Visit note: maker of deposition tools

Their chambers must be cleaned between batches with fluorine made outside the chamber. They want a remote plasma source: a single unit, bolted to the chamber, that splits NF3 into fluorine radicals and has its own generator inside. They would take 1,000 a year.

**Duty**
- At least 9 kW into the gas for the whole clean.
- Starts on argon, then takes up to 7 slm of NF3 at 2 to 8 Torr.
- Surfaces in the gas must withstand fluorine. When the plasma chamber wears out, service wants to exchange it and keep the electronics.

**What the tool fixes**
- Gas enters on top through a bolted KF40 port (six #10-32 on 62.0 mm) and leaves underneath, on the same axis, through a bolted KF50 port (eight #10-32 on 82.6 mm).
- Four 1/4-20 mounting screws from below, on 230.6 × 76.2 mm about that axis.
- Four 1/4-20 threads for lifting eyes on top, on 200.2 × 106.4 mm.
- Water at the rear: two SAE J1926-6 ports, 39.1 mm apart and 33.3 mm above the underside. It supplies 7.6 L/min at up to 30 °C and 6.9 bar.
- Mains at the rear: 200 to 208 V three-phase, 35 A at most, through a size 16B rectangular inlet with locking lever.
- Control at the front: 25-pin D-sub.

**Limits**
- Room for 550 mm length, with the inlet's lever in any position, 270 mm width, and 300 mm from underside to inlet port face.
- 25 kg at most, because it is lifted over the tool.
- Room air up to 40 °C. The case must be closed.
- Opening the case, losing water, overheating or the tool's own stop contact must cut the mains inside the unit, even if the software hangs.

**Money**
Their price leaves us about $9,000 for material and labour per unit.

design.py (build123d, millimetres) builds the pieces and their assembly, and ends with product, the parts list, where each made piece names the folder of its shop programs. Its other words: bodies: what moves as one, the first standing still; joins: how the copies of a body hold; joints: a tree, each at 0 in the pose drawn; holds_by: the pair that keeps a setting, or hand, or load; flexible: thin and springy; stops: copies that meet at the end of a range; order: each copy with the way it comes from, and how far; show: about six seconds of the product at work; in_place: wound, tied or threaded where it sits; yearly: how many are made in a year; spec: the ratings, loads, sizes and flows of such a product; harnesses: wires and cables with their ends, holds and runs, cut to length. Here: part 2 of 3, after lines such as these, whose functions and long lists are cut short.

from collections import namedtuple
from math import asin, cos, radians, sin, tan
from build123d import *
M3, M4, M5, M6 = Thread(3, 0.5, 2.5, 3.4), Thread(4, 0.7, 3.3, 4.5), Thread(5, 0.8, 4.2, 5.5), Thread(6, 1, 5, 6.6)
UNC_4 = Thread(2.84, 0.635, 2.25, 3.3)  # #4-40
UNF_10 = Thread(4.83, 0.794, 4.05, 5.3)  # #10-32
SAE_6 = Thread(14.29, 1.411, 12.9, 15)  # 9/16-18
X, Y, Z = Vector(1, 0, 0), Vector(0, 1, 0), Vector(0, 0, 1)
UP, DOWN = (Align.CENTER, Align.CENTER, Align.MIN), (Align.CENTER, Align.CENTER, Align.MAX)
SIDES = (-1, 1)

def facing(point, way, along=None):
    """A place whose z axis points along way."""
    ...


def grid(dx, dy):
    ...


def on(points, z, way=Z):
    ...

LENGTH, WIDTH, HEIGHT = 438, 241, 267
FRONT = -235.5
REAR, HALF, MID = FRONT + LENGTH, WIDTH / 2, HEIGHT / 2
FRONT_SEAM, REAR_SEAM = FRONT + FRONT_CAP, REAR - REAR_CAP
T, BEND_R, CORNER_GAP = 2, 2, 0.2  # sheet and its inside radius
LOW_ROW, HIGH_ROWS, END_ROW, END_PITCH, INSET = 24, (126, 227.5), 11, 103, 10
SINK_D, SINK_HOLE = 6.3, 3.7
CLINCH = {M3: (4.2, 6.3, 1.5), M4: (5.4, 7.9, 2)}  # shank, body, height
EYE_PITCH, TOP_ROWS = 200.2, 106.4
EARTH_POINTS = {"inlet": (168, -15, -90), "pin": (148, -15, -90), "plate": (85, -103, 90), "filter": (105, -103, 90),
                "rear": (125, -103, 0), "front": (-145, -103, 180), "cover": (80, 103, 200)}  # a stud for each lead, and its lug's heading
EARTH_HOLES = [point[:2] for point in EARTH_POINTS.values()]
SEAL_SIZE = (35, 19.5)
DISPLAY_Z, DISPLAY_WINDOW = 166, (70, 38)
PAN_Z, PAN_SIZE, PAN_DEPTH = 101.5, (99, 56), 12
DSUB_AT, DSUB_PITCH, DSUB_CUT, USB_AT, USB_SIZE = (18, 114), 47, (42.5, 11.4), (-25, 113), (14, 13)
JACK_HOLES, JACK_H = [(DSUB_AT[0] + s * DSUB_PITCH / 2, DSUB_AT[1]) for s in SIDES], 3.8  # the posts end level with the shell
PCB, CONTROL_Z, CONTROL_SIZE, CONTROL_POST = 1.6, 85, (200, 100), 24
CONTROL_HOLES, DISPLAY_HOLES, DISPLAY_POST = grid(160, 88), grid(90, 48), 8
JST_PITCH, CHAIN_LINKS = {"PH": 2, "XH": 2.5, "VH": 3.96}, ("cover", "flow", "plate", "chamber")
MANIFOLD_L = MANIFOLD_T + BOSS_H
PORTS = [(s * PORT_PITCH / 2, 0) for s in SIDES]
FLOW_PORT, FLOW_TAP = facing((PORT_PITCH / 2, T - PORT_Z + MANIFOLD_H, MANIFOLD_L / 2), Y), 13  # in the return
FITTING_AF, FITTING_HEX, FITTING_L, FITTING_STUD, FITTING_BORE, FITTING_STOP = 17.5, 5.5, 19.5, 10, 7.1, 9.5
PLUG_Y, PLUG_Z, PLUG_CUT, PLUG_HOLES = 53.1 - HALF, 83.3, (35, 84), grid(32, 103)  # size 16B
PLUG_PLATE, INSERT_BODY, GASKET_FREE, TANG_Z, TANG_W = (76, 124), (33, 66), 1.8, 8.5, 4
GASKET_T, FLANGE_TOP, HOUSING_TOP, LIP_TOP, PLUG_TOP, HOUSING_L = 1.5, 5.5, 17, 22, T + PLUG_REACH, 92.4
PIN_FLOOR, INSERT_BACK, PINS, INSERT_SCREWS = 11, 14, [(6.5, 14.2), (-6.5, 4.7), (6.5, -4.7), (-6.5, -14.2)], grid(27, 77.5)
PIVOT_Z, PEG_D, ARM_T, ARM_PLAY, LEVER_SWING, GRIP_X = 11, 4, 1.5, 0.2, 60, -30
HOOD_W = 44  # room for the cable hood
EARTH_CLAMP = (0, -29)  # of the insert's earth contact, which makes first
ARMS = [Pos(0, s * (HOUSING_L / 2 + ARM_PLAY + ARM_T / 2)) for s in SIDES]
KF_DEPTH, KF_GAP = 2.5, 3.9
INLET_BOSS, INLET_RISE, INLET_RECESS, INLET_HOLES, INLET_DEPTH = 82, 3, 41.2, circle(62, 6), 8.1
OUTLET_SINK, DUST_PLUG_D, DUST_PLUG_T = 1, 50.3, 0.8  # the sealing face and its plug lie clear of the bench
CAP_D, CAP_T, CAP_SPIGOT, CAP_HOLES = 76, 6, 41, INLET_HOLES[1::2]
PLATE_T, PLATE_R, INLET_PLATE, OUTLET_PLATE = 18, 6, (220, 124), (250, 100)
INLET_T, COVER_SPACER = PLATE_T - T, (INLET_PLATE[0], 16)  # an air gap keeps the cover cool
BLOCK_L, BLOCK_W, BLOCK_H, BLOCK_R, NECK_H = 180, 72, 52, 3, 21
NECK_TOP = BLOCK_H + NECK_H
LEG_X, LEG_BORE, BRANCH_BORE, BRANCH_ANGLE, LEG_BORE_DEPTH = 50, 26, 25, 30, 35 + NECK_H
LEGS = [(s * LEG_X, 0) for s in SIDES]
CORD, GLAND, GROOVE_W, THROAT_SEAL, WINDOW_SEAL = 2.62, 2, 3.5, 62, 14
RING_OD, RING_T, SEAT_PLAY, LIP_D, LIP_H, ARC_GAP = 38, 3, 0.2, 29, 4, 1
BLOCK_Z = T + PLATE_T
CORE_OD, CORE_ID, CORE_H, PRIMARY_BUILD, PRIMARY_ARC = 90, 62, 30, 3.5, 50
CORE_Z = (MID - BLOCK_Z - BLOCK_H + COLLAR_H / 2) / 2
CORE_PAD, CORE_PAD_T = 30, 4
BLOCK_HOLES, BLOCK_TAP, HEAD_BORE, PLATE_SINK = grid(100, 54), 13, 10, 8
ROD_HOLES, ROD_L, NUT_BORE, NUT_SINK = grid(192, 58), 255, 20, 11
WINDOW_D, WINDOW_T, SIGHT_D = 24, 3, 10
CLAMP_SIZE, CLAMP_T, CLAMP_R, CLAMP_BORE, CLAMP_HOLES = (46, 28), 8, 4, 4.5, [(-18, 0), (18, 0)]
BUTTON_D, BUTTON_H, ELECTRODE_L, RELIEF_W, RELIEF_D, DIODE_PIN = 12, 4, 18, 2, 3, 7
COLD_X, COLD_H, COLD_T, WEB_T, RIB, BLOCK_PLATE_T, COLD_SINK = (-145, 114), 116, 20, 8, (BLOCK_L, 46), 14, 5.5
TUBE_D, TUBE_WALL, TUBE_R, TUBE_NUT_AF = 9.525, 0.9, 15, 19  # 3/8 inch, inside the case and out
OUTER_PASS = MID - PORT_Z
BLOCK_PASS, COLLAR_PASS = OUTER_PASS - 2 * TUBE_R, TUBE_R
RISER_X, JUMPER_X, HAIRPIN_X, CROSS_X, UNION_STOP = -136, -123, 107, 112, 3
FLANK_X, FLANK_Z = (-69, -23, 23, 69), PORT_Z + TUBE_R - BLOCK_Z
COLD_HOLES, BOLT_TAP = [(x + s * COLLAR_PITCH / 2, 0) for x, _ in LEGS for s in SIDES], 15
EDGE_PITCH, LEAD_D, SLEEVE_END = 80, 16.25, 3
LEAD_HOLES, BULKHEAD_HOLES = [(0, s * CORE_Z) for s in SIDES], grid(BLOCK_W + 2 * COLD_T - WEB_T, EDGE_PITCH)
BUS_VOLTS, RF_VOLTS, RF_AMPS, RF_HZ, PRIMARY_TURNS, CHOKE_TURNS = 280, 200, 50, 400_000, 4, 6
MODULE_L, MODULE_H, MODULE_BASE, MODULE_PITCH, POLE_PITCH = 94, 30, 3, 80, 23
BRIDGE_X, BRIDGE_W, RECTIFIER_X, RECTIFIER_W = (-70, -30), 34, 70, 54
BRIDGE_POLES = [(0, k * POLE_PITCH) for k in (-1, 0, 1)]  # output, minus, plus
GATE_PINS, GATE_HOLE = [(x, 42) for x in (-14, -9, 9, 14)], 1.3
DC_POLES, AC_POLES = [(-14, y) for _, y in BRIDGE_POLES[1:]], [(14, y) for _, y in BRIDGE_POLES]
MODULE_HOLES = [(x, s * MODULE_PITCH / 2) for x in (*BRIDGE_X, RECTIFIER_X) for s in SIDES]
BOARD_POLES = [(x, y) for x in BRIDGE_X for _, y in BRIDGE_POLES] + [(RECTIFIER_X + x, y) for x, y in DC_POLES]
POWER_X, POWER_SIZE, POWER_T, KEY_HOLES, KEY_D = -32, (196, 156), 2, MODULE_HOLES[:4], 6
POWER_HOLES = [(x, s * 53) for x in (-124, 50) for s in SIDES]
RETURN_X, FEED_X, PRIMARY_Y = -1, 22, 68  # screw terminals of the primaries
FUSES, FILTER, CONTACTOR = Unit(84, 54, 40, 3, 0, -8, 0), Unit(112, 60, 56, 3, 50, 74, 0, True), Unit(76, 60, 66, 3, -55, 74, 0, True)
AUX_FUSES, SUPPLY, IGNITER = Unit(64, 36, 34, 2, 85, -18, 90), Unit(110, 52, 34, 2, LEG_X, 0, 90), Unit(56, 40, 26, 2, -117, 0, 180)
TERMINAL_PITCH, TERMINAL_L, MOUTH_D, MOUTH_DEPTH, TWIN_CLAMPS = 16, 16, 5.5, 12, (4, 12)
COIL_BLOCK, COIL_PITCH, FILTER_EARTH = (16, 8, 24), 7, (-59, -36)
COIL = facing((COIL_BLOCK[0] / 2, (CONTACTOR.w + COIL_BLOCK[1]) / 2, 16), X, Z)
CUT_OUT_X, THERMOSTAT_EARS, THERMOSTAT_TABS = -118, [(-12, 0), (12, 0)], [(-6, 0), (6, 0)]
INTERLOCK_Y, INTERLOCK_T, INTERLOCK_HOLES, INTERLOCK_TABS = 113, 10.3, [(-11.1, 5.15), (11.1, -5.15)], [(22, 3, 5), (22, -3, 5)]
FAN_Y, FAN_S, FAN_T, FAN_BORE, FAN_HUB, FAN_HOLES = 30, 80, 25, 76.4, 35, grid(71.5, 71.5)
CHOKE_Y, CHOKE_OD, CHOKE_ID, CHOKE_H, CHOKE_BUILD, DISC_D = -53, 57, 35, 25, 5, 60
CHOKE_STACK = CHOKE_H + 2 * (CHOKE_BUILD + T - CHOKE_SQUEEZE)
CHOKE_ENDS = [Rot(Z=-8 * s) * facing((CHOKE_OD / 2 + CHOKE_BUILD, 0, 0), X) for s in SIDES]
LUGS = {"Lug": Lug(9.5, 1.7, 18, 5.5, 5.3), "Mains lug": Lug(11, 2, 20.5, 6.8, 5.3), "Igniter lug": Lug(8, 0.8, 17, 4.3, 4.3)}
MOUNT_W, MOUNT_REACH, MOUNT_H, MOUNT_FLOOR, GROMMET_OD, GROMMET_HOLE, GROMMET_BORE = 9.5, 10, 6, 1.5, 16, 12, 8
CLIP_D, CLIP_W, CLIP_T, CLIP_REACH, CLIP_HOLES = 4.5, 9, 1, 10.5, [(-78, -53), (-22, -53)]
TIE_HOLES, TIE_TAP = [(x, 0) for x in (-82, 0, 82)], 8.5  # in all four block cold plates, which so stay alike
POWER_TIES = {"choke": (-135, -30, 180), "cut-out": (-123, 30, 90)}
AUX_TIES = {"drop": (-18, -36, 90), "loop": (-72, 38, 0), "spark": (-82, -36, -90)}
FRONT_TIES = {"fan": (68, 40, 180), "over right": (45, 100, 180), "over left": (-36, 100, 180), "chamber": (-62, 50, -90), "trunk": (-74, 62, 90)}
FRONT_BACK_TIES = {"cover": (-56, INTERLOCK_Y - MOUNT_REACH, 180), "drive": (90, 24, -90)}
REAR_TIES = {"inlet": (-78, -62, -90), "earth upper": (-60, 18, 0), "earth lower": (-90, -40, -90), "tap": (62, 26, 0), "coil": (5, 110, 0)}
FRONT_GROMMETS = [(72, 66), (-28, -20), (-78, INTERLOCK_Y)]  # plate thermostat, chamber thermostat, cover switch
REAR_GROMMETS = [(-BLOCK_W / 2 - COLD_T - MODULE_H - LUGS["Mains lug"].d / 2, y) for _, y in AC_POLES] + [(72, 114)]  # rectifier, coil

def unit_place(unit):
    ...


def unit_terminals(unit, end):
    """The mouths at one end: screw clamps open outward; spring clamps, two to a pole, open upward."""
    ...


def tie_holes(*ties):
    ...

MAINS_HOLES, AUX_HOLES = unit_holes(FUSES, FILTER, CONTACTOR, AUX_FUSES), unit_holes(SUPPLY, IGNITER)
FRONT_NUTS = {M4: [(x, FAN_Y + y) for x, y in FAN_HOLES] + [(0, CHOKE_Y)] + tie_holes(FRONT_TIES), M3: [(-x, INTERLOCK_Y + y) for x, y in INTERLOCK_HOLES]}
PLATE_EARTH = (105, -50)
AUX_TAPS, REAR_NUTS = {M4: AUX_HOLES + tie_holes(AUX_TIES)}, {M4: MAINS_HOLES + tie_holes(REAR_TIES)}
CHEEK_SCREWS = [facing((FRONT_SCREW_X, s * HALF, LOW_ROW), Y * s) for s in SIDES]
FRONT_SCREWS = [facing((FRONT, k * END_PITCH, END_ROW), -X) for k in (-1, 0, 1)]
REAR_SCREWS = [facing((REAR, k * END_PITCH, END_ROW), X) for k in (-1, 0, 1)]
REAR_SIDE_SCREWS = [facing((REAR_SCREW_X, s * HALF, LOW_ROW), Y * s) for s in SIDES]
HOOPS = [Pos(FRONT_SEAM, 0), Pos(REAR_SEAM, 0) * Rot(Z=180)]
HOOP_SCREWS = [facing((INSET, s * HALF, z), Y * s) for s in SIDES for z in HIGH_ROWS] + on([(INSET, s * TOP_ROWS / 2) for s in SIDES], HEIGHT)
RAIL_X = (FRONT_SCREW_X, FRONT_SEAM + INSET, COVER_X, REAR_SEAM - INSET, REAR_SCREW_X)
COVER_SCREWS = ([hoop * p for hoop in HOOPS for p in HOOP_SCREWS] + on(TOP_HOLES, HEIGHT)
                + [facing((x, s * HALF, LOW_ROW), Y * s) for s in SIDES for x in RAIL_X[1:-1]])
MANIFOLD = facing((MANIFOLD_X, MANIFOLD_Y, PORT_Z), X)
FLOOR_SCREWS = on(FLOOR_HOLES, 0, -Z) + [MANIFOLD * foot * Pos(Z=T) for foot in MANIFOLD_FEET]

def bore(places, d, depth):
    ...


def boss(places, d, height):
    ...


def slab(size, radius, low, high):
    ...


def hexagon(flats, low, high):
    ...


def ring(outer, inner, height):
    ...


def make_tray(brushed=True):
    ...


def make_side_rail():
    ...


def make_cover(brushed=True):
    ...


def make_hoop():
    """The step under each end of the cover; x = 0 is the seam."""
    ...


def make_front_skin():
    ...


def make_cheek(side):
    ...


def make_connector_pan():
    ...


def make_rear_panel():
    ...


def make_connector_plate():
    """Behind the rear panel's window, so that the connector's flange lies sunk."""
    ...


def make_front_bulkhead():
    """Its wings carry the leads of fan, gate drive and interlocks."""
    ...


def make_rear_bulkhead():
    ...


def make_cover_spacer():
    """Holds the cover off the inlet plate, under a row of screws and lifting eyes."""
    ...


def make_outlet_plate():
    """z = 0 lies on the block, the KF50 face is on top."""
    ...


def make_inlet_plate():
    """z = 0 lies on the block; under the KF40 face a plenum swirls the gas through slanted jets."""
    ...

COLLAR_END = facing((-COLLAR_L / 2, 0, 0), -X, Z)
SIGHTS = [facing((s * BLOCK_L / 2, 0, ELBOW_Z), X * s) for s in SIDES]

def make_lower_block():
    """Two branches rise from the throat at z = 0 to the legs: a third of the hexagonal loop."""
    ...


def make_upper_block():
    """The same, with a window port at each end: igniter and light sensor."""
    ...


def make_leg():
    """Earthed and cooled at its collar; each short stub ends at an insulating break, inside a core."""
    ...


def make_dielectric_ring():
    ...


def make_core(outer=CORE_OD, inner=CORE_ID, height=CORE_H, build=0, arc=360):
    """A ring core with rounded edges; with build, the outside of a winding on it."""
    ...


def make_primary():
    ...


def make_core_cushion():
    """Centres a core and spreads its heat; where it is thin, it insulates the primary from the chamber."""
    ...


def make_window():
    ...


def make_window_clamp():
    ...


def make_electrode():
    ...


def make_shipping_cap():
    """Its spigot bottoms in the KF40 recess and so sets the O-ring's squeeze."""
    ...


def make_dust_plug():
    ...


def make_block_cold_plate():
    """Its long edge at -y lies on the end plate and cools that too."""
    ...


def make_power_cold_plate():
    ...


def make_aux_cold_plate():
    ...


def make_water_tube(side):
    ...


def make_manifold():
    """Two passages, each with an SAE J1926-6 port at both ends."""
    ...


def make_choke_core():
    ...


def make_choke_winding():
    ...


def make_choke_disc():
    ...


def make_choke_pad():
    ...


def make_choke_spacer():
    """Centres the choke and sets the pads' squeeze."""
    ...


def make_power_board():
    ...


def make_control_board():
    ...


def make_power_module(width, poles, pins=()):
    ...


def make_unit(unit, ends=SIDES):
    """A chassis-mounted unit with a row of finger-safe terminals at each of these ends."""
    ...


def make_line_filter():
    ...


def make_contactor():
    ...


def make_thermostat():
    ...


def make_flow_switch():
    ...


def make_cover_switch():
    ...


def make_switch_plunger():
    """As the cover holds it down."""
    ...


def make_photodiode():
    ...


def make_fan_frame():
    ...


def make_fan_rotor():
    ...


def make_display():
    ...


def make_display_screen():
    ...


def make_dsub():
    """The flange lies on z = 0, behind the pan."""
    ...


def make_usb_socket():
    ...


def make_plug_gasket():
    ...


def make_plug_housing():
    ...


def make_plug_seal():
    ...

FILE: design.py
def make_plug_insert():
    with BuildPart() as insert:
        add(slab(PLUG_CUT, 2, FLANGE_TOP, HOUSING_TOP))
        add(slab(INSERT_BODY, 2, -INSERT_BACK, FLANGE_TOP))
        with BuildSketch(Plane.XY.offset(PLUG_TOP)) as shroud:  # with two staggered wings
            Rectangle(15, 83)
            Rectangle(23, 68)
            with Locations((-8, -6), (8, 6)):
                Rectangle(16, 38)
            fillet(shroud.vertices(), 1.2)
        extrude(amount=HOUSING_TOP - PLUG_TOP)
        with BuildSketch(Plane.XY.offset(PLUG_TOP)):
            add(shroud.sketch_local)
            offset(amount=-2)
            with Locations((0, -33), (0, 33)):
                Rectangle(23, 2, mode=Mode.SUBTRACT)
        extrude(amount=PIN_FLOOR - PLUG_TOP, mode=Mode.SUBTRACT)
        bore(on(INSERT_SCREWS, HOUSING_TOP), M3.clear, HOUSING_TOP)
        bore(on(PINS, PIN_FLOOR), 6, PIN_FLOOR + INSERT_BACK)
        bore(on([EARTH_CLAMP], -INSERT_BACK, -Z), MOUTH_D, MOUTH_DEPTH)
        bore([(-3.5, 21, PIN_FLOOR), (3.5, -21, PIN_FLOOR)], 3, 6)
    return insert.part


def make_plug_pin():
    with BuildPart() as pin:
        boss([(0, 0, -PIN_FLOOR - INSERT_BACK)], 6, INSERT_BACK + PLUG_TOP - 1)
        fillet(pin.edges().sort_by(Axis.Z)[-1], 2.5)
        Cylinder(4.5, 1.5, align=UP)
        bore(on([(0, 0)], -PIN_FLOOR - INSERT_BACK, -Z), 5, MOUTH_DEPTH)  # screw clamp
    return pin.part


def make_lever_arm():
    """The hook takes the cable hood's peg; the heel meets the flange when the hook is 4 degrees past centre."""
    heel, heel_r, hook = 8, 3, (-16.5, 22)
    angle = radians(LEVER_SWING) + asin((FLANGE_TOP + heel_r - PIVOT_Z) / heel)
    with BuildPart() as arm:
        with BuildSketch(Plane.XZ):
            Polygon((GRIP_X, 6.5), (0, 6.5), (0, 15.5), (-12, 16), (-23, 22), (GRIP_X, 13), align=None)
            with Locations((GRIP_X, TANG_Z)):
                Rectangle(24, TANG_W)  # tang through the grip
            with Locations((heel * cos(angle), PIVOT_Z + heel * sin(angle)), (heel / 2 * cos(angle), PIVOT_Z + heel / 2 * sin(angle))):
                Circle(heel_r)
            with Locations(hook):
                Circle(8)
            with Locations(Pos(*hook) * Rot(Z=50) * Pos(5, 0)):
                SlotCenterToCenter(10, 7, mode=Mode.SUBTRACT)
            with Locations((0, PIVOT_Z)):
                Circle(5)
                Circle(PEG_D / 2 + 0.1, mode=Mode.SUBTRACT)
        extrude(amount=ARM_T / 2, both=True)
    return arm.part


def make_lever_grip():
    shut = Pos(Z=PIVOT_Z) * Rot(Y=-LEVER_SWING)
    with BuildPart() as grip:
        add(Pos(GRIP_X - 6, 0) * slab((12, 104), 2, T, 13))
        add(Pos(GRIP_X - 9, 0) * slab((12, 84), 2, T, 13))
        add(Pos(GRIP_X - 14, 0) * slab((16, 84), 4, 9, 13))
        with Locations(*[Pos(GRIP_X - 16, 13 * (k - 2.5), 7) * Rot(X=30 * (-1) ** k) for k in range(6)]):
            Box(5, 16, 1.5)  # zigzag ribs
        with Locations(shut):
            Box(HOOD_W, HOUSING_L, 60, align=UP, mode=Mode.SUBTRACT)  # dished, to lie along the cable hood
            with Locations(*[(-HOOD_W / 2, s * 24, z) for s in SIDES for z in range(35, 42, 2)]):
                Box(1, 30, 1, mode=Mode.SUBTRACT)  # thumb grooves
        with Locations(*ARMS), Locations((GRIP_X, 0, TANG_Z)):
            Box(24, ARM_T - 0.04, TANG_W, mode=Mode.SUBTRACT)
    return grip.part


def make_water_fitting(nut=False):
    """SAE J1926-6 stud to compression tube end."""
    with BuildPart() as fitting:
        boss([(0, 0, -FITTING_STUD)], SAE_6.d, FITTING_STUD + FITTING_L)  # neck and O-ring
        add(hexagon(FITTING_AF, 0, FITTING_HEX))
        if nut:
            add(hexagon(TUBE_NUT_AF, FITTING_L - 9, FITTING_L + 5))
        else:
            with Locations((0, 0, FITTING_L)):
                Cone(TUBE_D / 2, 6.3, 4, align=DOWN, mode=Mode.SUBTRACT)
        Hole(FITTING_BORE / 2)
        bore([facing((0, 0, FITTING_STOP), -Z)], TUBE_D, FITTING_L)
    return fitting.part


def make_union():
    with BuildPart() as union:
        Cylinder(SAE_6.d / 2, 20)
        for sizes in ((TUBE_NUT_AF, -21, -7), (FITTING_AF, -3, 3), (TUBE_NUT_AF, 7, 21)):
            add(hexagon(*sizes))
        Hole(FITTING_BORE / 2)
        bore([facing((0, 0, s * UNION_STOP), Z * -s) for s in SIDES], TUBE_D, 20)
    return union.part


def make_lug(size):
    with BuildPart() as lug:
        add(Pos(size.palm / 3, 0) * slab((5 * size.palm / 3, size.palm), 0.4 * size.palm, 0, size.t))
        boss([facing((size.l, 0, size.d / 2), -X)], size.d, 10)
        Hole(size.hole / 2)
    return lug.part


def make_tie_mount():
    """Its screw is at the origin; the wire lies along x on the bridge, and the tie passes under it."""
    with BuildPart() as mount:
        add(Pos(0, MOUNT_REACH / 2) * slab((MOUNT_W, MOUNT_W + MOUNT_REACH), 2, 0, MOUNT_FLOOR))
        with Locations((0, MOUNT_REACH, MOUNT_FLOOR)):
            Box(MOUNT_W, 4, MOUNT_H - MOUNT_FLOOR, align=UP)
            Box(5.5, 4, MOUNT_H - 2 * MOUNT_FLOOR, align=UP, mode=Mode.SUBTRACT)
        Hole(M4.clear / 2)
    return mount.part


def make_lead_clip():
    """A P-clip, drawn closed; its screw is at the origin."""
    with BuildPart() as clip:
        with BuildSketch(Plane.YZ), Locations((-CLIP_REACH, 0)):
            Rectangle(CLIP_REACH + CLIP_W / 2, 2 * CLIP_T, align=Align.MIN)
            with Locations((0, CLIP_D / 2 + CLIP_T)):
                Circle(CLIP_D / 2 + CLIP_T)
                Circle(CLIP_D / 2, mode=Mode.SUBTRACT)
        extrude(amount=CLIP_W / 2, both=True)
        Hole(M4.clear / 2)
    return clip.part


def make_grommet():
    with BuildPart() as grommet:
        add(Pos(Z=-2 * T) * ring(GROMMET_OD, GROMMET_BORE, 3 * T))
        fillet(grommet.edges().filter_by(GeomType.CIRCLE), 0.8)
        add(Pos(Z=-T) * ring(GROMMET_OD, GROMMET_HOLE, T), mode=Mode.SUBTRACT)
    return grommet.part


# Standard parts
SOCKET_HEAD = {M4: (7, 3), UNF_10: (7.9, 4), M5: (8.5, 4)}  # diameter, key
PAN_HEAD = {M3: (5.6, 2.4), M4: (8, 3.1), M5: (9.5, 3.7)}  # diameter, height
NUT = {M4: (7, 3.2), M5: (8, 4.7), M6: (10, 5.2)}  # flats, height
WASHER_T, LOCK_T, CONE_T, CONE_H, STUD_L, STUD_FOOT, STUD_FLANGE = 1.6, 1.2, 1.5, 1.85, 12, 1.5, 11


def cross_recess(d, top):
    with Locations((0, 0, top)):
        Box(1.1 * d, 0.25 * d, 0.4 * d, align=DOWN, mode=Mode.SUBTRACT)
        Box(0.25 * d, 1.1 * d, 0.4 * d, align=DOWN, mode=Mode.SUBTRACT)


def make_case_screw():
    with BuildPart() as screw:
        Cylinder(M3.d / 2, 8, align=DOWN)
        Cone(M3.d / 2, SINK_D / 2, (SINK_D - M3.d) / 2, align=DOWN)
        cross_recess(M3.d, 0)
    return screw.part


def make_pan_screw(thread, length):
    head, height = PAN_HEAD[thread]
    with BuildPart() as screw:
        Cylinder(head / 2, height, align=UP)
        fillet(screw.edges().sort_by(Axis.Z)[-1], height / 2)
        cross_recess(thread.d, height)
        Cylinder(thread.d / 2, length, align=DOWN)
    return screw.part


def make_socket_screw(thread, length):
    head, key = SOCKET_HEAD[thread]
    with BuildPart() as screw:
        Cylinder(head / 2, thread.d, align=UP)
        Cylinder(thread.d / 2, length, align=DOWN)
        add(hexagon(key, thread.d / 2, thread.d), mode=Mode.SUBTRACT)
    return screw.part


def make_nut(thread):
    with BuildPart() as nut:
        add(hexagon(NUT[thread][0], 0, NUT[thread][1]))
        Hole(thread.d / 2)
    return nut.part


def make_clinch_nut(thread):
    shank, body, height = CLINCH[thread]
    with BuildPart() as nut:
        Cylinder(body / 2, height, align=UP)
        Cylinder(shank / 2, 0.9, align=DOWN)
        Hole(thread.d / 2)
    return nut.part


def make_standoff(thread, flats, length, stud):
    with BuildPart() as standoff:
        add(hexagon(flats, 0, length))
        Cylinder(thread.d / 2, stud, align=DOWN)
        bore([(0, 0, length)], thread.d, min(10, length - 1))
    return standoff.part


def make_weld_post(length):
    with BuildPart() as post:
        Cylinder(3, length, align=UP)
        bore([(0, 0, length)], M3.d, 6)
    return post.part


def make_weld_stud():
    """Its flange, masked against the powder, seats the lug's whole palm."""
    with BuildPart() as stud:
        Cylinder(STUD_FLANGE / 2, STUD_FOOT, align=UP)
        Cylinder(M5.d / 2, STUD_L, align=UP)
    return stud.part


def make_conical_washer():
    """2 high when free, drawn at 2.5 kN; the rest of its travel takes the hot chamber's growth."""
    with BuildPart() as washer:
        with BuildSketch(Plane.XZ):
            Polygon((3.2, CONE_H - CONE_T), (7, 0), (7, CONE_T), (3.2, CONE_H), align=None)
        revolve(axis=Axis.Z)
    return washer.part


def make_o_ring(inner, cord=CORD):
    return Torus((inner + cord) / 2, cord / 2)


# Where everything sits
def raised(groups, height):
    return {owner: [p * Pos(Z=height) for p in places] for owner, places in groups.items()}


def tie_places(face, ties, side=Pos()):
    return {name: face * Pos(x, y) * Rot(Z=turn) * side for name, (x, y, turn) in ties.items()}


LOWER, UPPER = Pos(Z=BLOCK_Z), facing((0, 0, HEIGHT - BLOCK_Z), -Z)
OUTLET, INLET = LOWER * Rot(X=180), UPPER * Rot(X=180)
INLET_FACE = INLET * Pos(Z=PLATE_T + INLET_RISE)
POWER_PLATE, AUX_PLATE = (facing((0, s * BLOCK_W / 2, MID), Y * s) for s in SIDES)
POWER_FACE, AUX_FACE = POWER_PLATE * Pos(Z=COLD_T), AUX_PLATE * Pos(Z=COLD_T)
BLOCK_PLATES = [facing((0, s * BLOCK_W / 2, MID + k * (OUTER_PASS - TUBE_R)), Y * s, X * s * k) for s in SIDES for k in SIDES]
CORE_PADS = [face * p for face in (POWER_FACE, AUX_FACE) for p in on(grid(2 * LEG_X, 2 * CORE_Z), -WEB_T)]
POWER_BOARD, CUT_OUT = POWER_FACE * Pos(Z=MODULE_H), POWER_FACE * Pos(CUT_OUT_X, 0) * Rot(Z=90)
THERMOSTAT = Pos(-LEG_X, 0, MID) * COLLAR_END
FRONT_FACE, REAR_FACE = (facing((x + s * T, 0, MID), X * s, Y * s) for x, s in zip(COLD_X, SIDES))
FAN, CHOKE = FRONT_FACE * Pos(0, FAN_Y), FRONT_FACE * Pos(0, CHOKE_Y, T + CHOKE_STACK / 2)
INTERLOCK = FRONT_FACE * Pos(0, INTERLOCK_Y, -T) * Rot(Y=180)
CONTROL = facing((FRONT + T + CONTROL_POST, 0, CONTROL_Z), X)
DISPLAY = facing((FRONT + T + DISPLAY_POST, 0, DISPLAY_Z), -X, -Y)
PAN_X, PLUG = FRONT + T + PAN_DEPTH, facing((REAR - T, PLUG_Y, PLUG_Z), X)
RAILS = [facing((0, y, 0), -Y) for y in (2 * T - HALF, HALF - T)]
WINDOWS = UPPER * SIGHTS
JOINTS = [block * p for block in (LOWER, UPPER) for p in on(LEGS, NECK_TOP)]
CORES = [facing((s * LEG_X, 0, MID + k * CORE_Z), Z, X * -s) for s in SIDES for k in SIDES]
BONDS = {"Rear panel-1": [facing((REAR - T, -10, 60), -X, -Z)], "Right cheek-1": [facing((FRONT + 25, T - HALF, 80), Y, -Z)],
         "Cover-1": [facing((-135, HALF - T, 70), -Y, X)]}  # earth studs inside the panels
TRAY_LUGS = {name: [Pos(x, y, T) * Rot(Z=turn)] for name, (x, y, turn) in EARTH_POINTS.items()}
INLET_LUGS = {name: TRAY_LUGS.pop(name) for name in ("inlet", "pin")}
PANEL_LUGS = {**TRAY_LUGS, **raised(BONDS, STUD_FOOT), "Line filter-1": [REAR_FACE * unit_place(FILTER) * Pos(*FILTER_EARTH, T) * Rot(Z=200)]}
RECTIFIER_LUGS = {"Rectifier-1": POWER_BOARD * Pos(RECTIFIER_X, 0) * on(AC_POLES, 0)}
PLATE_LUGS = {"Power cold plate-1": [POWER_FACE * Pos(*PLATE_EARTH) * Rot(Z=-90)]}
LOW_TAPS, HIGH_TAPS = (plate * Rot(Z=180) * on(TIE_HOLES, BLOCK_PLATE_T) for plate in BLOCK_PLATES[2:])
SPARK_LUG, RETURN_LUG = WINDOWS[0] * Pos(Z=CLAMP_T + NUT[M4][1]) * Rot(Z=135), HIGH_TAPS[2] * Rot(Z=-105)
POLES = {"board": POWER_BOARD * on(BOARD_POLES, POWER_T), **raised(RECTIFIER_LUGS, LUGS["Mains lug"].t), **raised(PLATE_LUGS, LUGS["Lug"].t)}
STUD_WASHERS = {**raised(INLET_LUGS, LUGS["Mains lug"].t), **raised(PANEL_LUGS, LUGS["Lug"].t)}
FRONT_BULKHEAD_SCREWS, REAR_BULKHEAD_SCREWS = FRONT_FACE * on(BULKHEAD_HOLES, 0), REAR_FACE * on(BULKHEAD_HOLES, 0)
BEHIND = Pos(Z=-T) * Rot(X=180)
UNDER = Pos(Z=-T) * BEHIND

CLIPS = POWER_FACE * on(CLIP_HOLES, 0)
TIES = {"plates": {**tie_places(POWER_FACE, POWER_TIES), **tie_places(AUX_FACE, AUX_TIES),
                   "high rear": HIGH_TAPS[0], "high": HIGH_TAPS[1], "low rear": LOW_TAPS[2], "low": LOW_TAPS[1]},
        "Front bulkhead-1": {**tie_places(FRONT_FACE, FRONT_TIES), **tie_places(FRONT_FACE, FRONT_BACK_TIES, BEHIND)},
        "Rear bulkhead-1": tie_places(REAR_FACE, REAR_TIES)}
MOUNTS = {owner: list(ties.values()) for owner, ties in TIES.items()}

# Fasteners, by the piece that they hold or sit in
FASTENERS = {
    "Case screw": {"cover": COVER_SCREWS, "front": FRONT_SCREWS + CHEEK_SCREWS, "rear": REAR_SCREWS + REAR_SIDE_SCREWS,
                   "floor": FLOOR_SCREWS, "front bulkhead": FRONT_BULKHEAD_SCREWS, "rear bulkhead": REAR_BULKHEAD_SCREWS},
    "Clinch nut M3": {"Tray-1": [p * UNDER for p in FRONT_SCREWS + REAR_SCREWS],
                      "Front bulkhead-1": [FRONT_FACE * p * BEHIND for p in on(FRONT_NUTS[M3], -T, -Z)],
                      **{f"Hoop-{k}": [hoop * p * UNDER for p in HOOP_SCREWS] for k, hoop in enumerate(HOOPS, 1)},
                      **{f"Side rail-{k}": [facing((x, s * HALF, LOW_ROW), Y * s) * UNDER for x in RAIL_X] for k, s in enumerate(SIDES, 1)}},
    "Clinch nut M4": {"Connector plate-1": [PLUG * p * BEHIND for p in on(PLUG_HOLES, 0)],
                      "Rear bulkhead-1": [REAR_FACE * p * BEHIND for p in on(REAR_NUTS[M4], 0)],
                      "Front bulkhead-1": [FRONT_FACE * p * BEHIND for p in on(FRONT_NUTS[M4], 0) + on(tie_holes(FRONT_BACK_TIES), -T, -Z)]},
    "Chamber screw": {"outlet": OUTLET * on(BLOCK_HOLES, PLATE_T - PLATE_SINK), "inlet": INLET * on(BLOCK_HOLES, PLATE_T - PLATE_SINK),
                      "cold plates": [plate * Pos(x, 0, BLOCK_PLATE_T - COLD_SINK) for plate in BLOCK_PLATES for x in FLANK_X]},
    "Collar bolt": {"cold plates": AUX_FACE * on(COLD_HOLES, -COLD_SINK)},
    "Clamp screw": {"windows": [window * p for window in WINDOWS for p in on(CLAMP_HOLES, CLAMP_T)]},
    "Module screw": {"modules": POWER_FACE * on(MODULE_HOLES, MODULE_BASE)},
    "Terminal screw": raised(POLES, LOCK_T),
    "Lug": {**PLATE_LUGS, **PANEL_LUGS},
    "Mains lug": {**RECTIFIER_LUGS, **INLET_LUGS},
    "Igniter lug": {"Electrode-1": [SPARK_LUG], "Block cold plate-4": [RETURN_LUG]},
    "Lock washer": {**POLES, **STUD_WASHERS},
    "Earth nut": raised(STUD_WASHERS, LOCK_T),
    "Tie mount": MOUNTS,
    "Weld stud": BONDS,
    "Unit screw": {"board": POWER_BOARD * on(POWER_HOLES, POWER_T), "aux": AUX_FACE * on(AUX_HOLES, T), "mains": REAR_FACE * on(MAINS_HOLES, T),
                   **raised(MOUNTS, MOUNT_FLOOR), **raised({"clips": CLIPS}, 2 * CLIP_T), **raised({"Block cold plate-4": [RETURN_LUG]}, LUGS["Igniter lug"].t)},
    "Small screw": {"control": CONTROL * on(CONTROL_HOLES, PCB), "display": DISPLAY * on(DISPLAY_HOLES, -PCB, -Z),
                    "thermostats": [place * p for place in (THERMOSTAT, CUT_OUT) for p in on(THERMOSTAT_EARS, 0.7)]},
    "Switch screw": {"cover switch": INTERLOCK * on(INTERLOCK_HOLES, INTERLOCK_T)},
    "Fan screw": {"fan": FAN * on(FAN_HOLES, FAN_T)},
    "Choke screw": {"choke": [CHOKE * Pos(Z=CHOKE_STACK / 2 + T)]},
    "Connector screw": {"connector": PLUG * on(PLUG_HOLES, FLANGE_TOP)},
    "Cap screw": {"cap": INLET_FACE * on(CAP_HOLES, KF_GAP + CAP_T)},
    "Jack screw": {"d-sub": [facing((PAN_X - T, y, z), -X) for y, z in JACK_HOLES]},
    "Standoff": {"board": POWER_FACE * on(POWER_HOLES, 0)},
}


def seats(name):
    """Each copy of a fastener: its name, what it belongs to, and its place."""
    places = [(owner, place) for owner, group in FASTENERS[name].items() for place in group]
    return [(f"{name}-{k}", owner, place) for k, (owner, place) in enumerate(places, 1)]


def fasteners(name, piece):
    return [place * piece for _, _, place in seats(name)]


if __name__ == "__main__":
    assembly = Compound(children=[
        Location() * make_tray(),  # Tray-1
        *RAILS * make_side_rail(),  # Side rail
        Location() * make_cover(),  # Cover-1
        *HOOPS * make_hoop(),  # Hoop
        Location() * make_front_skin(),  # Front skin-1
        Location() * make_cheek(-1),  # Right cheek-1
        Location() * make_cheek(1),  # Left cheek-1
        facing((PAN_X, 0, PAN_Z), X) * make_connector_pan(),  # Connector pan-1
        Location() * make_rear_panel(),  # Rear panel-1
        PLUG * make_connector_plate(),  # Connector plate-1
        FRONT_FACE * make_front_bulkhead(),  # Front bulkhead-1
        REAR_FACE * make_rear_bulkhead(),  # Rear bulkhead-1
        facing((FRONT_SEAM + INSET, -HALF, LOW_ROW - 1), -Y) * slab(SEAL_SIZE, 2.5, 0, 0.1),  # Tamper seal-1
        OUTLET * make_outlet_plate(),  # Outlet plate-1
        INLET * make_inlet_plate(),  # Inlet plate-1
        *INLET * on([(0, s * TOP_ROWS / 2) for s in SIDES], INLET_T) * make_cover_spacer(),  # Cover spacer
        LOWER * make_lower_block(),  # Lower block-1
        UPPER * make_upper_block(),  # Upper block-1
        *on(LEGS, MID) * make_leg(),  # Plasma leg
        *[p * Pos(Z=GLAND - RING_T) for p in JOINTS] * make_dielectric_ring(),  # Dielectric ring
        *[p * Pos(Z=GLAND / 2) for p in JOINTS] * make_o_ring(RING_OD),  # Leg O-ring
        *[p * Pos(Z=GLAND / 2) for p in (OUTLET, INLET)] * make_o_ring(THROAT_SEAL),  # Throat O-ring
        *CORES * make_core(),  # Ferrite core
        *CORES * make_primary(),  # Primary winding
        *[p * facing((0, 0, s * CORE_H / 2), Z * -s) for p in CORES for s in SIDES] * make_core_cushion(),  # Core cushion
        *CORE_PADS * Box(CORE_PAD, CORE_PAD, CORE_PAD_T, align=DOWN),  # Core pad
        *on(ROD_HOLES, HEIGHT - T - 1) * Cylinder(M6.d / 2, ROD_L, align=DOWN),  # Tie rod
        *INLET * on(ROD_HOLES, PLATE_T - NUT_SINK) * ring(18, 6.4, WASHER_T),  # Rod washer
        *INLET * on(ROD_HOLES, PLATE_T - NUT_SINK + WASHER_T) * make_conical_washer(),  # Conical washer
        *INLET * on(ROD_HOLES, PLATE_T - NUT_SINK + WASHER_T + CONE_H) * make_nut(M6),  # Rod nut
        *[p * Pos(Z=-WINDOW_T - GLAND / 2) for p in WINDOWS] * make_o_ring(WINDOW_SEAL),  # Window O-ring
        *[p * Pos(Z=-WINDOW_T) for p in WINDOWS] * make_window(),  # Window
        *WINDOWS * make_window_clamp(),  # Window clamp
        WINDOWS[0] * make_electrode(),  # Electrode-1
        WINDOWS[0] * Pos(Z=CLAMP_T) * make_nut(M4),  # Electrode nut-1
        SPARK_LUG * Pos(Z=LUGS["Igniter lug"].t) * make_nut(M4),  # Electrode nut-2
        WINDOWS[1] * make_photodiode(),
        INLET_FACE * make_shipping_cap(),  # Shipping cap-1
        INLET_FACE * Pos(Z=KF_GAP / 2) * make_o_ring(CAP_SPIGOT, 5),  # Cap O-ring-1
        Pos(Z=OUTLET_SINK) * make_dust_plug(),  # Dust plug-1
        *BLOCK_PLATES * make_block_cold_plate(),  # Block cold plate
        POWER_PLATE * make_power_cold_plate(),  # Power cold plate-1
        *POWER_FACE * on(LEAD_HOLES, SLEEVE_END, -Z) * ring(16, 12, WEB_T + 2 * SLEEVE_END),  # Lead sleeve
        AUX_PLATE * make_aux_cold_plate(),  # Aux cold plate-1
        Location() * make_water_tube(-1),  # Supply tube-1
        Location() * make_water_tube(1),  # Return tube-1
        facing((CROSS_X, 0, MID - BLOCK_PASS), Y) * make_union(),  # Union-1
        MANIFOLD * make_manifold(),  # Manifold-1
        *MANIFOLD * on(PORTS, 0, -Z) * make_water_fitting(nut=True),  # Tube fitting
        *MANIFOLD * on(PORTS, MANIFOLD_L) * make_water_fitting(),  # Water adapter
        MANIFOLD * FLOW_PORT * make_flow_switch(),  # Flow switch-1
        *[POWER_FACE * Pos(x, 0) for x in BRIDGE_X] * make_power_module(BRIDGE_W, BRIDGE_POLES, GATE_PINS),  # Half bridge
        POWER_FACE * Pos(RECTIFIER_X, 0) * make_power_module(RECTIFIER_W, DC_POLES + AC_POLES),  # Rectifier-1
        POWER_BOARD * make_power_board(),  # Power board-1
        *on(EARTH_HOLES, 0) * Cylinder(M5.d / 2, STUD_L, align=UP),  # Earth stud
        *fasteners("Weld stud", make_weld_stud()),  # Weld stud
        *fasteners("Lug", make_lug(LUGS["Lug"])),  # Lug
        *fasteners("Mains lug", make_lug(LUGS["Mains lug"])),  # Mains lug
        *fasteners("Igniter lug", make_lug(LUGS["Igniter lug"])),  # Igniter lug
        *fasteners("Tie mount", make_tie_mount()),  # Tie mount
        *CLIPS * make_lead_clip(),  # Lead clip
        *(FRONT_FACE * on(FRONT_GROMMETS, 0) + REAR_FACE * on(REAR_GROMMETS, 0)) * make_grommet(),  # Grommet
        *fasteners("Lock washer", ring(9.2, 5.1, LOCK_T)),  # Lock washer
        *fasteners("Earth nut", make_nut(M5)),  # Earth nut
        REAR_FACE * unit_place(FUSES) * make_unit(FUSES),  # Fuse holder-1
        REAR_FACE * unit_place(FILTER) * make_line_filter(),  # Line filter-1
        REAR_FACE * unit_place(CONTACTOR) * make_contactor(),  # Contactor-1
        REAR_FACE * unit_place(AUX_FUSES) * make_unit(AUX_FUSES),  # Branch fuse holder-1
        AUX_FACE * unit_place(SUPPLY) * make_unit(SUPPLY),  # Auxiliary supply-1
        AUX_FACE * unit_place(IGNITER) * make_unit(IGNITER, [1]),  # Ignition module-1
        THERMOSTAT * make_thermostat(),  # Thermostat-1
        CUT_OUT * make_thermostat(),  # Plate thermostat-1
        INTERLOCK * make_cover_switch(),  # Cover switch-1
        INTERLOCK * make_switch_plunger(),  # Switch plunger-1
        FAN * make_fan_frame(),  # Fan frame-1
        FAN * make_fan_rotor(),  # Fan rotor-1
        CHOKE * make_choke_core(),  # Choke core-1
        CHOKE * make_choke_winding(),  # Choke winding-1
        *[CHOKE * facing((0, 0, s * CHOKE_STACK / 2), Z * s) for s in SIDES] * make_choke_disc(),  # Choke disc
        *[CHOKE * facing((0, 0, s * CHOKE_STACK / 2), Z * -s) for s in SIDES] * make_choke_pad(),  # Choke pad
        CHOKE * Pos(Z=-CHOKE_STACK / 2) * make_choke_spacer(),  # Choke spacer-1
        CONTROL * make_control_board(),  # Control board-1
        *CONTROL * on(CONTROL_HOLES, -CONTROL_POST) * make_weld_post(CONTROL_POST),  # Board post
        *DISPLAY * on(DISPLAY_HOLES, DISPLAY_POST, -Z) * make_weld_post(DISPLAY_POST),  # Display post
        DISPLAY * make_display(),  # Display-1
        DISPLAY * make_display_screen(),  # Display screen-1
        facing((PAN_X, *DSUB_AT), -X, -Y) * make_dsub(),  # D-sub socket-1
        facing((PAN_X, *USB_AT), -X, -Y) * make_usb_socket(),  # USB socket-1
        PLUG * make_plug_gasket(),  # Connector gasket-1
        PLUG * make_plug_housing(),  # Connector housing-1
        PLUG * make_plug_seal(),  # Connector lip-1
        PLUG * make_plug_insert(),  # Connector insert-1
        *PLUG * on(PINS, PIN_FLOOR) * make_plug_pin(),  # Connector pin
        *PLUG * on(INSERT_SCREWS, HOUSING_TOP) * make_pan_screw(M3, 16),  # Insert screw
        *PLUG * ARMS * make_lever_arm(),  # Lever arm
        PLUG * make_lever_grip(),  # Lever grip-1
        *fasteners("Case screw", make_case_screw()),  # Case screw
        *fasteners("Clinch nut M3", make_clinch_nut(M3)),  # Clinch nut M3
        *fasteners("Clinch nut M4", make_clinch_nut(M4)),  # Clinch nut M4
        *fasteners("Chamber screw", make_socket_screw(M5, 20)),  # Chamber screw
        *fasteners("Collar bolt", make_socket_screw(M5, 100)),  # Collar bolt
        *fasteners("Clamp screw", make_socket_screw(M4, 16)),  # Clamp screw
        *fasteners("Module screw", make_socket_screw(M5, 12)),  # Module screw
        *fasteners("Terminal screw", make_pan_screw(M5, 10)),  # Terminal screw
        *fasteners("Unit screw", make_pan_screw(M4, 8)),  # Unit screw
        *fasteners("Small screw", make_pan_screw(M3, 6)),  # Small screw
        *fasteners("Switch screw", make_pan_screw(M3, 16)),  # Switch screw
        *fasteners("Fan screw", make_socket_screw(M4, 30)),  # Fan screw
        *fasteners("Choke screw", make_socket_screw(M4, 50)),  # Choke screw
        *fasteners("Connector screw", make_socket_screw(M4, 12)),  # Connector screw
        *fasteners("Cap screw", make_socket_screw(UNF_10, 15.9)),  # Cap screw
        *fasteners("Jack screw", make_standoff(UNC_4, 4.8, JACK_H, 6.4)),  # Jack screw
        *fasteners("Standoff", make_standoff(M4, 7, MODULE_H, 8)),  # Standoff
    ])


# Wiring. In a run, numbers are free lengths and points are where the fitter leads the wire.
MAINS_AMPS, MAINS_WIRE, BOND_WIRE, CHAIN_WIRE, CHAIN_AMPS = 35, "AWG8 PTFE", "AWG10 flex green-yellow", "AWG22 PTFE", 0.4
CHOKE_LEAD, PRIMARY_LEAD = "9.5 mm2 PTFE orange", "4 mm2 PTFE orange"  # the windings' own litz tails in their PTFE jacket
PHASES, KEYED = {"L1": "brown", "L2": "black", "L3": "grey"}, "wire colour, label and branch length"
PLUGS = ("supply", "contactor", "igniter", "light", "fan", "power", "display", "drive", *CHAIN_LINKS)  # J1 to J12
TRAY_STUDS = {name: f"Earth stud-{k}" for k, name in enumerate(EARTH_POINTS, 1)}
TIE_SEATS = dict(zip([name for ties in TIES.values() for name in ties], seats("Tie mount")))


def end(copy, by, place, **more):
    """A wire end that leaves along the place's z, with its pins along x."""
    plane = Plane(place)
    return {"on": copy, "by": by, "at": plane.origin, "out": plane.z_dir, "row": plane.x_dir, **more}


def row(copy, by, places, **more):
    pins = {str(k): place.position for k, place in enumerate(places, 1)}
    return end(copy, by, places[0], at=sum(pins.values(), Vector()) / len(pins), pins=pins, **more)


def clamps(name, copy, places):
    return {f"{name} {phase}": end(copy, "ferrule", place) for phase, place in zip(PHASES, places)}


def seat(name, owner, k=0):
    return [(copy, place) for copy, belongs, place in seats(name) if belongs == owner][k]


def lug(name, owner, k=0):
    (copy, place), size = seat(name, owner, k), LUGS[name]
    return end(TRAY_STUDS.get(owner, owner), f"ring M{size.hole:.0f}", place * facing((size.l, 0, size.d / 2), X, Z), drawn=copy)


def plug(name, **more):
    return {"board": "Control board-1", "ref": f"J{PLUGS.index(name) + 1}", **more}


def power(ref, **more):
    return {"board": "Power board-1", "ref": ref, **more}


def ties(bundle, *names, **more):
    """Heat-stabilised cable ties on these mounts, round a bundle of this diameter."""
    planes = {name: Plane(TIE_SEATS[name][2] * Pos(0, MOUNT_REACH, MOUNT_H + bundle / 2)) for name in names}
    return {name: {"tie": TIE_SEATS[name][0], "at": plane.origin, "along": plane.x_dir, **more} for name, plane in planes.items()}


def covered(cover, *runs, **more):
    return [{"via": via, "cover": cover, **more} for via in runs]


def lead(name, after, start, stop, via, wires, holds=None, **cover):
    """A harness without branches. Wires are (net, size and colour, amps) in the order of the pins; None is an empty pin at the start."""
    pins = [(pin, wire) for pin, wire in enumerate(wires, 1) if wire]
    return {"name": name, "after": after, "ends": {"a": start, "b": stop}, "holds": holds or {}, "runs": [{"via": ["a", *via, "b"], **cover}],
            "wires": [[net, f"a.{pin}", f"b.{k}", *rest] for k, (pin, (net, *rest)) in enumerate(pins, 1)]}


def phase(name, stage, amps=MAINS_AMPS, size=MAINS_WIRE):
    return name + stage, f"{size} {PHASES[name]}", amps


def bond(name, owner, stud, via, holds=None, **laid):
    return lead(name, seat("Earth nut", stud)[0], lug("Lug", owner), lug("Lug", stud), via, [("PE", BOND_WIRE)], holds, **laid)


def primaries(name, level, back, feed):
    """The legs are fed in opposite senses, so that all four cores add round the loop. The tails get their ferrules after threading."""
    z, turn = MID + level * CORE_Z, MID + level * 94
    return {"name": name, "after": "@power plate",
            "ends": {**{leg: end(f"Primary winding-{k + (level > 0)}", "lead", facing((s * 7.5, -19.5, z), -Y, Z), pitch=4)
                        for leg, s, k in (("front", -1, 1), ("rear", 1, 3))},
                     **{rail: power(ref, after="Power board-1", fitted_in_place=True) for rail, ref in (("return", back), ("feed", feed))}},
            "holds": {"sleeve": {"at": (0, -40, z), "along": -Y}, "fork": {"at": (5, -73, z + level * 22), "along": Z * level}},
            "runs": [["front", 23, "sleeve"], ["rear", 23, "sleeve"], ["sleeve", 49, (0, -60, z), "fork"],
                     ["fork", 64, (RETURN_X, -84, turn), "return"], ["fork", 68, (FEED_X, -84, turn), "feed"]],
            "wires": [[rail.upper(), tail, f"{rail}.{pin}", PRIMARY_LEAD, RF_AMPS / 4]
                      for tail, rail, pin in (("front.1", "feed", 1), ("front.2", "return", 1), ("rear.1", "return", 2), ("rear.2", "feed", 2))]}


(FUSE_IN, FUSE_OUT), (FILTER_OUT, FILTER_IN), (SWITCH_OUT, SWITCH_IN), (BRANCH_OUT, BRANCH_IN), (AUX_OUT, AUX_IN), (SPARK_OUT, SPARK_IN) = (
    [face * unit_place(unit) * unit_terminals(unit, s) for s in SIDES]
    for face, units in ((REAR_FACE, (FUSES, FILTER, CONTACTOR, AUX_FUSES)), (AUX_FACE, (SUPPLY, IGNITER))) for unit in units)
*LIVE_PINS, EARTH_PIN, EARTH_CONTACT = PLUG * on([*PINS, EARTH_CLAMP], -INSERT_BACK, -Z)
MAINS_STEP = seat("Terminal screw", "Rectifier-1")[0]

harnesses = [
    # Mains. Every wire behind the 45 A fuses is AWG8 as far as the 2 A fuses; the inlet's loop lets the rear panel stand off.
    {"name": "Inlet", "after": MAINS_STEP,
     "ends": {"pins": row("Connector insert-1", "ferrule", LIVE_PINS), **clamps("fuse", "Fuse holder-1", FUSE_IN)},
     "holds": ties(9, "inlet"),
     "runs": [*covered("ties", ["pins", 130, (158, -62, 66), (146, -60, 32), (127, -66, 48), "inlet"]),
              ["inlet", 51, "fuse L1"], ["inlet", 68, (130, -67, 108), "fuse L2"], ["inlet", 87, (136, -70, 122), "fuse L3"]],
     "wires": [[net, f"pins.{k}", f"fuse {net}.1", f"{MAINS_WIRE} {colour}", MAINS_AMPS] for k, (net, colour) in enumerate(PHASES.items(), 1)]},
    lead("Fuses to filter", MAINS_STEP, row("Fuse holder-1", "ferrule", FUSE_OUT), row("Line filter-1", "ferrule", FILTER_IN[:3]),
         [135, (158, 58, 134), (182, 72, 168), (182, 94, 192)], [phase(p, "_FUSED") for p in PHASES], cover="ties", dressed=True),

    *[lead(f"Filter to contactor {p}", MAINS_STEP, end("Line filter-1", "ferrule", start), end("Contactor-1", "ferrule", stop), [52], [phase(p, "_FILTERED")])
      for p, start, stop in zip(PHASES, FILTER_OUT, SWITCH_IN[3:])],
    {"name": "Contactor to rectifier", "after": MAINS_STEP,
     "ends": {**clamps("contactor", "Contactor-1", SWITCH_OUT), **{f"rectifier {p}": lug("Mains lug", "Rectifier-1", 2 - k) for k, p in enumerate(PHASES)}},
     "holds": {"gather": {"at": (182, -89, 174), "along": -Z}, "fork": {"at": (160, -89, 138), "along": -3 * X - Z}},
     "runs": [["contactor L1", 27, "gather"], ["contactor L2", 43, "gather"], ["contactor L3", 59, "gather"], *covered("ties", ["gather", 47, "fork"]),
              *[{"via": ["fork", length, (128, y, MID + z), f"rectifier {p}"], "dressed": True}  # straight through the grommets
                for p, length, (y, z) in zip(PHASES, (61, 56, 66), REAR_GROMMETS[2::-1])]],
     "wires": [[p + "_SWITCHED", f"contactor {p}.1", f"rectifier {p}.1", f"{MAINS_WIRE} {colour}", MAINS_AMPS] for p, colour in PHASES.items()]},
    {"name": "Supply tap", "after": MAINS_STEP,
     "ends": {"filter": row("Line filter-1", "ferrule", FILTER_OUT[3:5]), **clamps("fuse", "Branch fuse holder-1", BRANCH_IN)},
     "holds": ties(8.6, "tap"),
     "runs": [*covered("ties", ["filter", 116, (178, 4, 184), (164, 7, 168), (134, 28, 167), "tap"], dressed=True), ["tap", 42, "fuse L1"], ["tap", 29, "fuse L2"]],
     "wires": [[p + "_FILTERED", f"filter.{k}", f"fuse {p}.1", f"{MAINS_WIRE} {PHASES[p]}", 0.5] for k, p in enumerate(("L1", "L2"), 1)]},
    lead("Supply mains", MAINS_STEP, row("Branch fuse holder-1", "ferrule", BRANCH_OUT), row("Auxiliary supply-1", "ferrule", AUX_IN),
         [122, (118, 85, 55), (68, 78, 53)], [phase(p, "_BRANCH", 0.5, "AWG18 600 V") for p in ("L1", "L2")], cover="twisted"),

    # Earth. The cover's lead lies loose on the tray, long enough to reach its stud with the cover raised by 100.
    lead("Inlet earth", seat("Earth nut", "inlet")[0], end("Connector insert-1", "ferrule", EARTH_CONTACT), lug("Mains lug", "inlet"),
         [125, (168, -92, 30), (168, -62, 6)], [("PE", f"{MAINS_WIRE} green-yellow")]),
    lead("Pin 4 earth", seat("Earth nut", "pin")[0], end("Connector pin-4", "ferrule", EARTH_PIN), lug("Mains lug", "pin"),
         [145, (152, -94, 40), (148, -62, 6)], [("PE", f"{MAINS_WIRE} green-yellow")]),
    bond("Cold plate earth", "Power cold plate-1", "plate", [81, (96, -61, 25)]),
    bond("Filter earth", "Line filter-1", "filter", [35, "earth upper", 78, (124, -78, 142), "earth lower", 103, (124, -87, 58), (110, -70, 22)],
         ties(4.6, "earth upper", "earth lower"), dressed=True),
    bond("Front cap earth", "Right cheek-1", "front", [90, (-206, -106, 30)]),
    bond("Rear panel earth", "Rear panel-1", "rear", [142, (184, -24, 18), (184, -60, 6), (172, -96, 5)]),
    bond("Cover earth", "Cover-1", "cover", [260, (-95, 100, 50), (-75, 80, 10), (-20, 62, 5), (30, 75, 5)]),

    # Output at 400 kHz, and the igniter's pulse with its return to the upper block
    {"name": "Choke", "after": seat("Unit screw", "clips")[0],
     "ends": {"winding": row("Choke winding-1", "lead", CHOKE * CHOKE_ENDS, out=-Y),
              **{ref: power(ref, out=Y, after="Power board-1") for ref in ("J4", "J5")}},  # pushed through from below, soldered on top
     "holds": {**ties(9, "choke"), **{f"clip {k}": {"by": f"Lead clip-{k}", "at": (clip * Pos(0, -CLIP_REACH, CLIP_D / 2 + CLIP_T)).position, "along": X}
                                      for k, clip in enumerate(CLIPS, 1)}},
     "runs": [["winding", 70, (-162, -66, 88), "choke", 60, (-100, -68, 90), "J4"],
              ["choke", 65, (-108, -63, 84), "clip 1", 56, "clip 2", 63, (16, -64, 74), "J5"]],
     "wires": [["FEED", "winding.1", "J5.1", CHOKE_LEAD, RF_AMPS], ["CHOKE", "winding.2", "J4.1", CHOKE_LEAD, RF_AMPS]]},
    primaries("Lower primaries", -1, "J6", "J8"),
    primaries("Upper primaries", 1, "J7", "J9"),
    {"name": "Ignition", "after": seat("Unit screw", "Block cold plate-4")[0],
     "ends": {"module": row("Ignition module-1", "lead", SPARK_OUT), "electrode": lug("Igniter lug", "Electrode-1"), "block": lug("Igniter lug", "Block cold plate-4")},
     "holds": ties(4.6, "spark"),
     "runs": [["module", 46, "spark"], {"via": ["spark", 38, (-75, 60, 194), "block"], "dressed": True},
              ["spark", 114, (-98, 68, 204), (-114, 41, 219), (-109, 24, 233), "electrode"]],
     "wires": [["HV_RETURN", "module.1", "block.1", "AWG20 PTFE black", 0.1]],
     "cables": [{"kind": "1x0.5 red silicone cable 10 kV", "d": 3.2, "from": "module", "to": "electrode", "cores": [["HV", "2", "1", "red", 0.1]]}]},

    # Low voltage. Both trunks end in a loop, and are plugged with the front cap held off.
    {"name": "Services", "after": seat("Unit screw", "aux")[0],
     "ends": {**{f"{name} plug": plug(name) for name in ("supply", "contactor", "light")}, "flow plug": plug("flow", keyed=KEYED),
              "supply": row("Auxiliary supply-1", "ferrule", AUX_OUT),
              "contactor": end("Contactor-1", "ferrule", REAR_FACE * unit_place(CONTACTOR) * COIL, pitch=COIL_PITCH, after=MAINS_STEP),
              "diode": end("Photodiode-1", "solder", facing((WINDOWS[1] * Pos(Z=BUTTON_H + DIODE_PIN)).position, Vector(1, 2, 1), Y - 2 * Z), pitch=1.3),
              "flow": end("Flow switch-1", "lead", MANIFOLD * FLOW_PORT * Pos(Z=30))},
     "holds": {**ties(3.5, "coil", after=MAINS_STEP), **ties(4.2, "high rear"), **ties(6, "high", "drop", "loop"), **ties(2.9, "low rear", "low"),
               "fork": {"at": (-158, 76, 76), "along": -X}},
     "runs": [*covered("twisted", ["contactor", 50, "coil"], ["supply", 75, "high"]),
              *covered("twisted", ["coil", 116, (128, 56, 250), (120, 72, 248), (110, 72, 247), "high rear"], dressed=True),
              ["diode", 88, (107, 38, 241), (103, 60, 234), "high rear"],
              *covered("sleeve", ["flow", 145, (172, 78, 90), (152, 68, 55), (120, 66, 46), "low rear", 83, "low", 92, "loop"]),
              *covered("ties", ["high rear", 83, "high", 75, "drop", 110, "loop", 122, (-118, 74, 48), "fork"]),
              ["fork", 42, "supply plug"], ["fork", 37, "contactor plug"], ["fork", 52, "light plug"], ["fork", 55, "flow plug"]],
     "wires": [["+24V", "supply.1", "supply plug.1", "AWG18 red", 2.5], ["GND", "supply.2", "supply plug.2", "AWG18 black", 2.5],
               ["SAFE", "contactor plug.1", "contactor.1", "AWG20 red", 0.25], ["CONTACTOR", "contactor plug.3", "contactor.2", "AWG20 blue", 0.25],
               *[[net, f"flow plug.{k}", f"flow.{k}", f"{CHAIN_WIRE} blue", CHAIN_AMPS] for k, net in enumerate(("COVER", "FLOW"), 1)]],
     "cables": [{"kind": "2x0.08 screened PTFE cable", "d": 2.4, "from": "light plug", "to": "diode",
                 "cores": [["+5V", "3", "1", "red", 0.001], ["LIGHT", "4", "2", "white", 0.001], ["GND", "1", "3", "screen", 0]]}]},
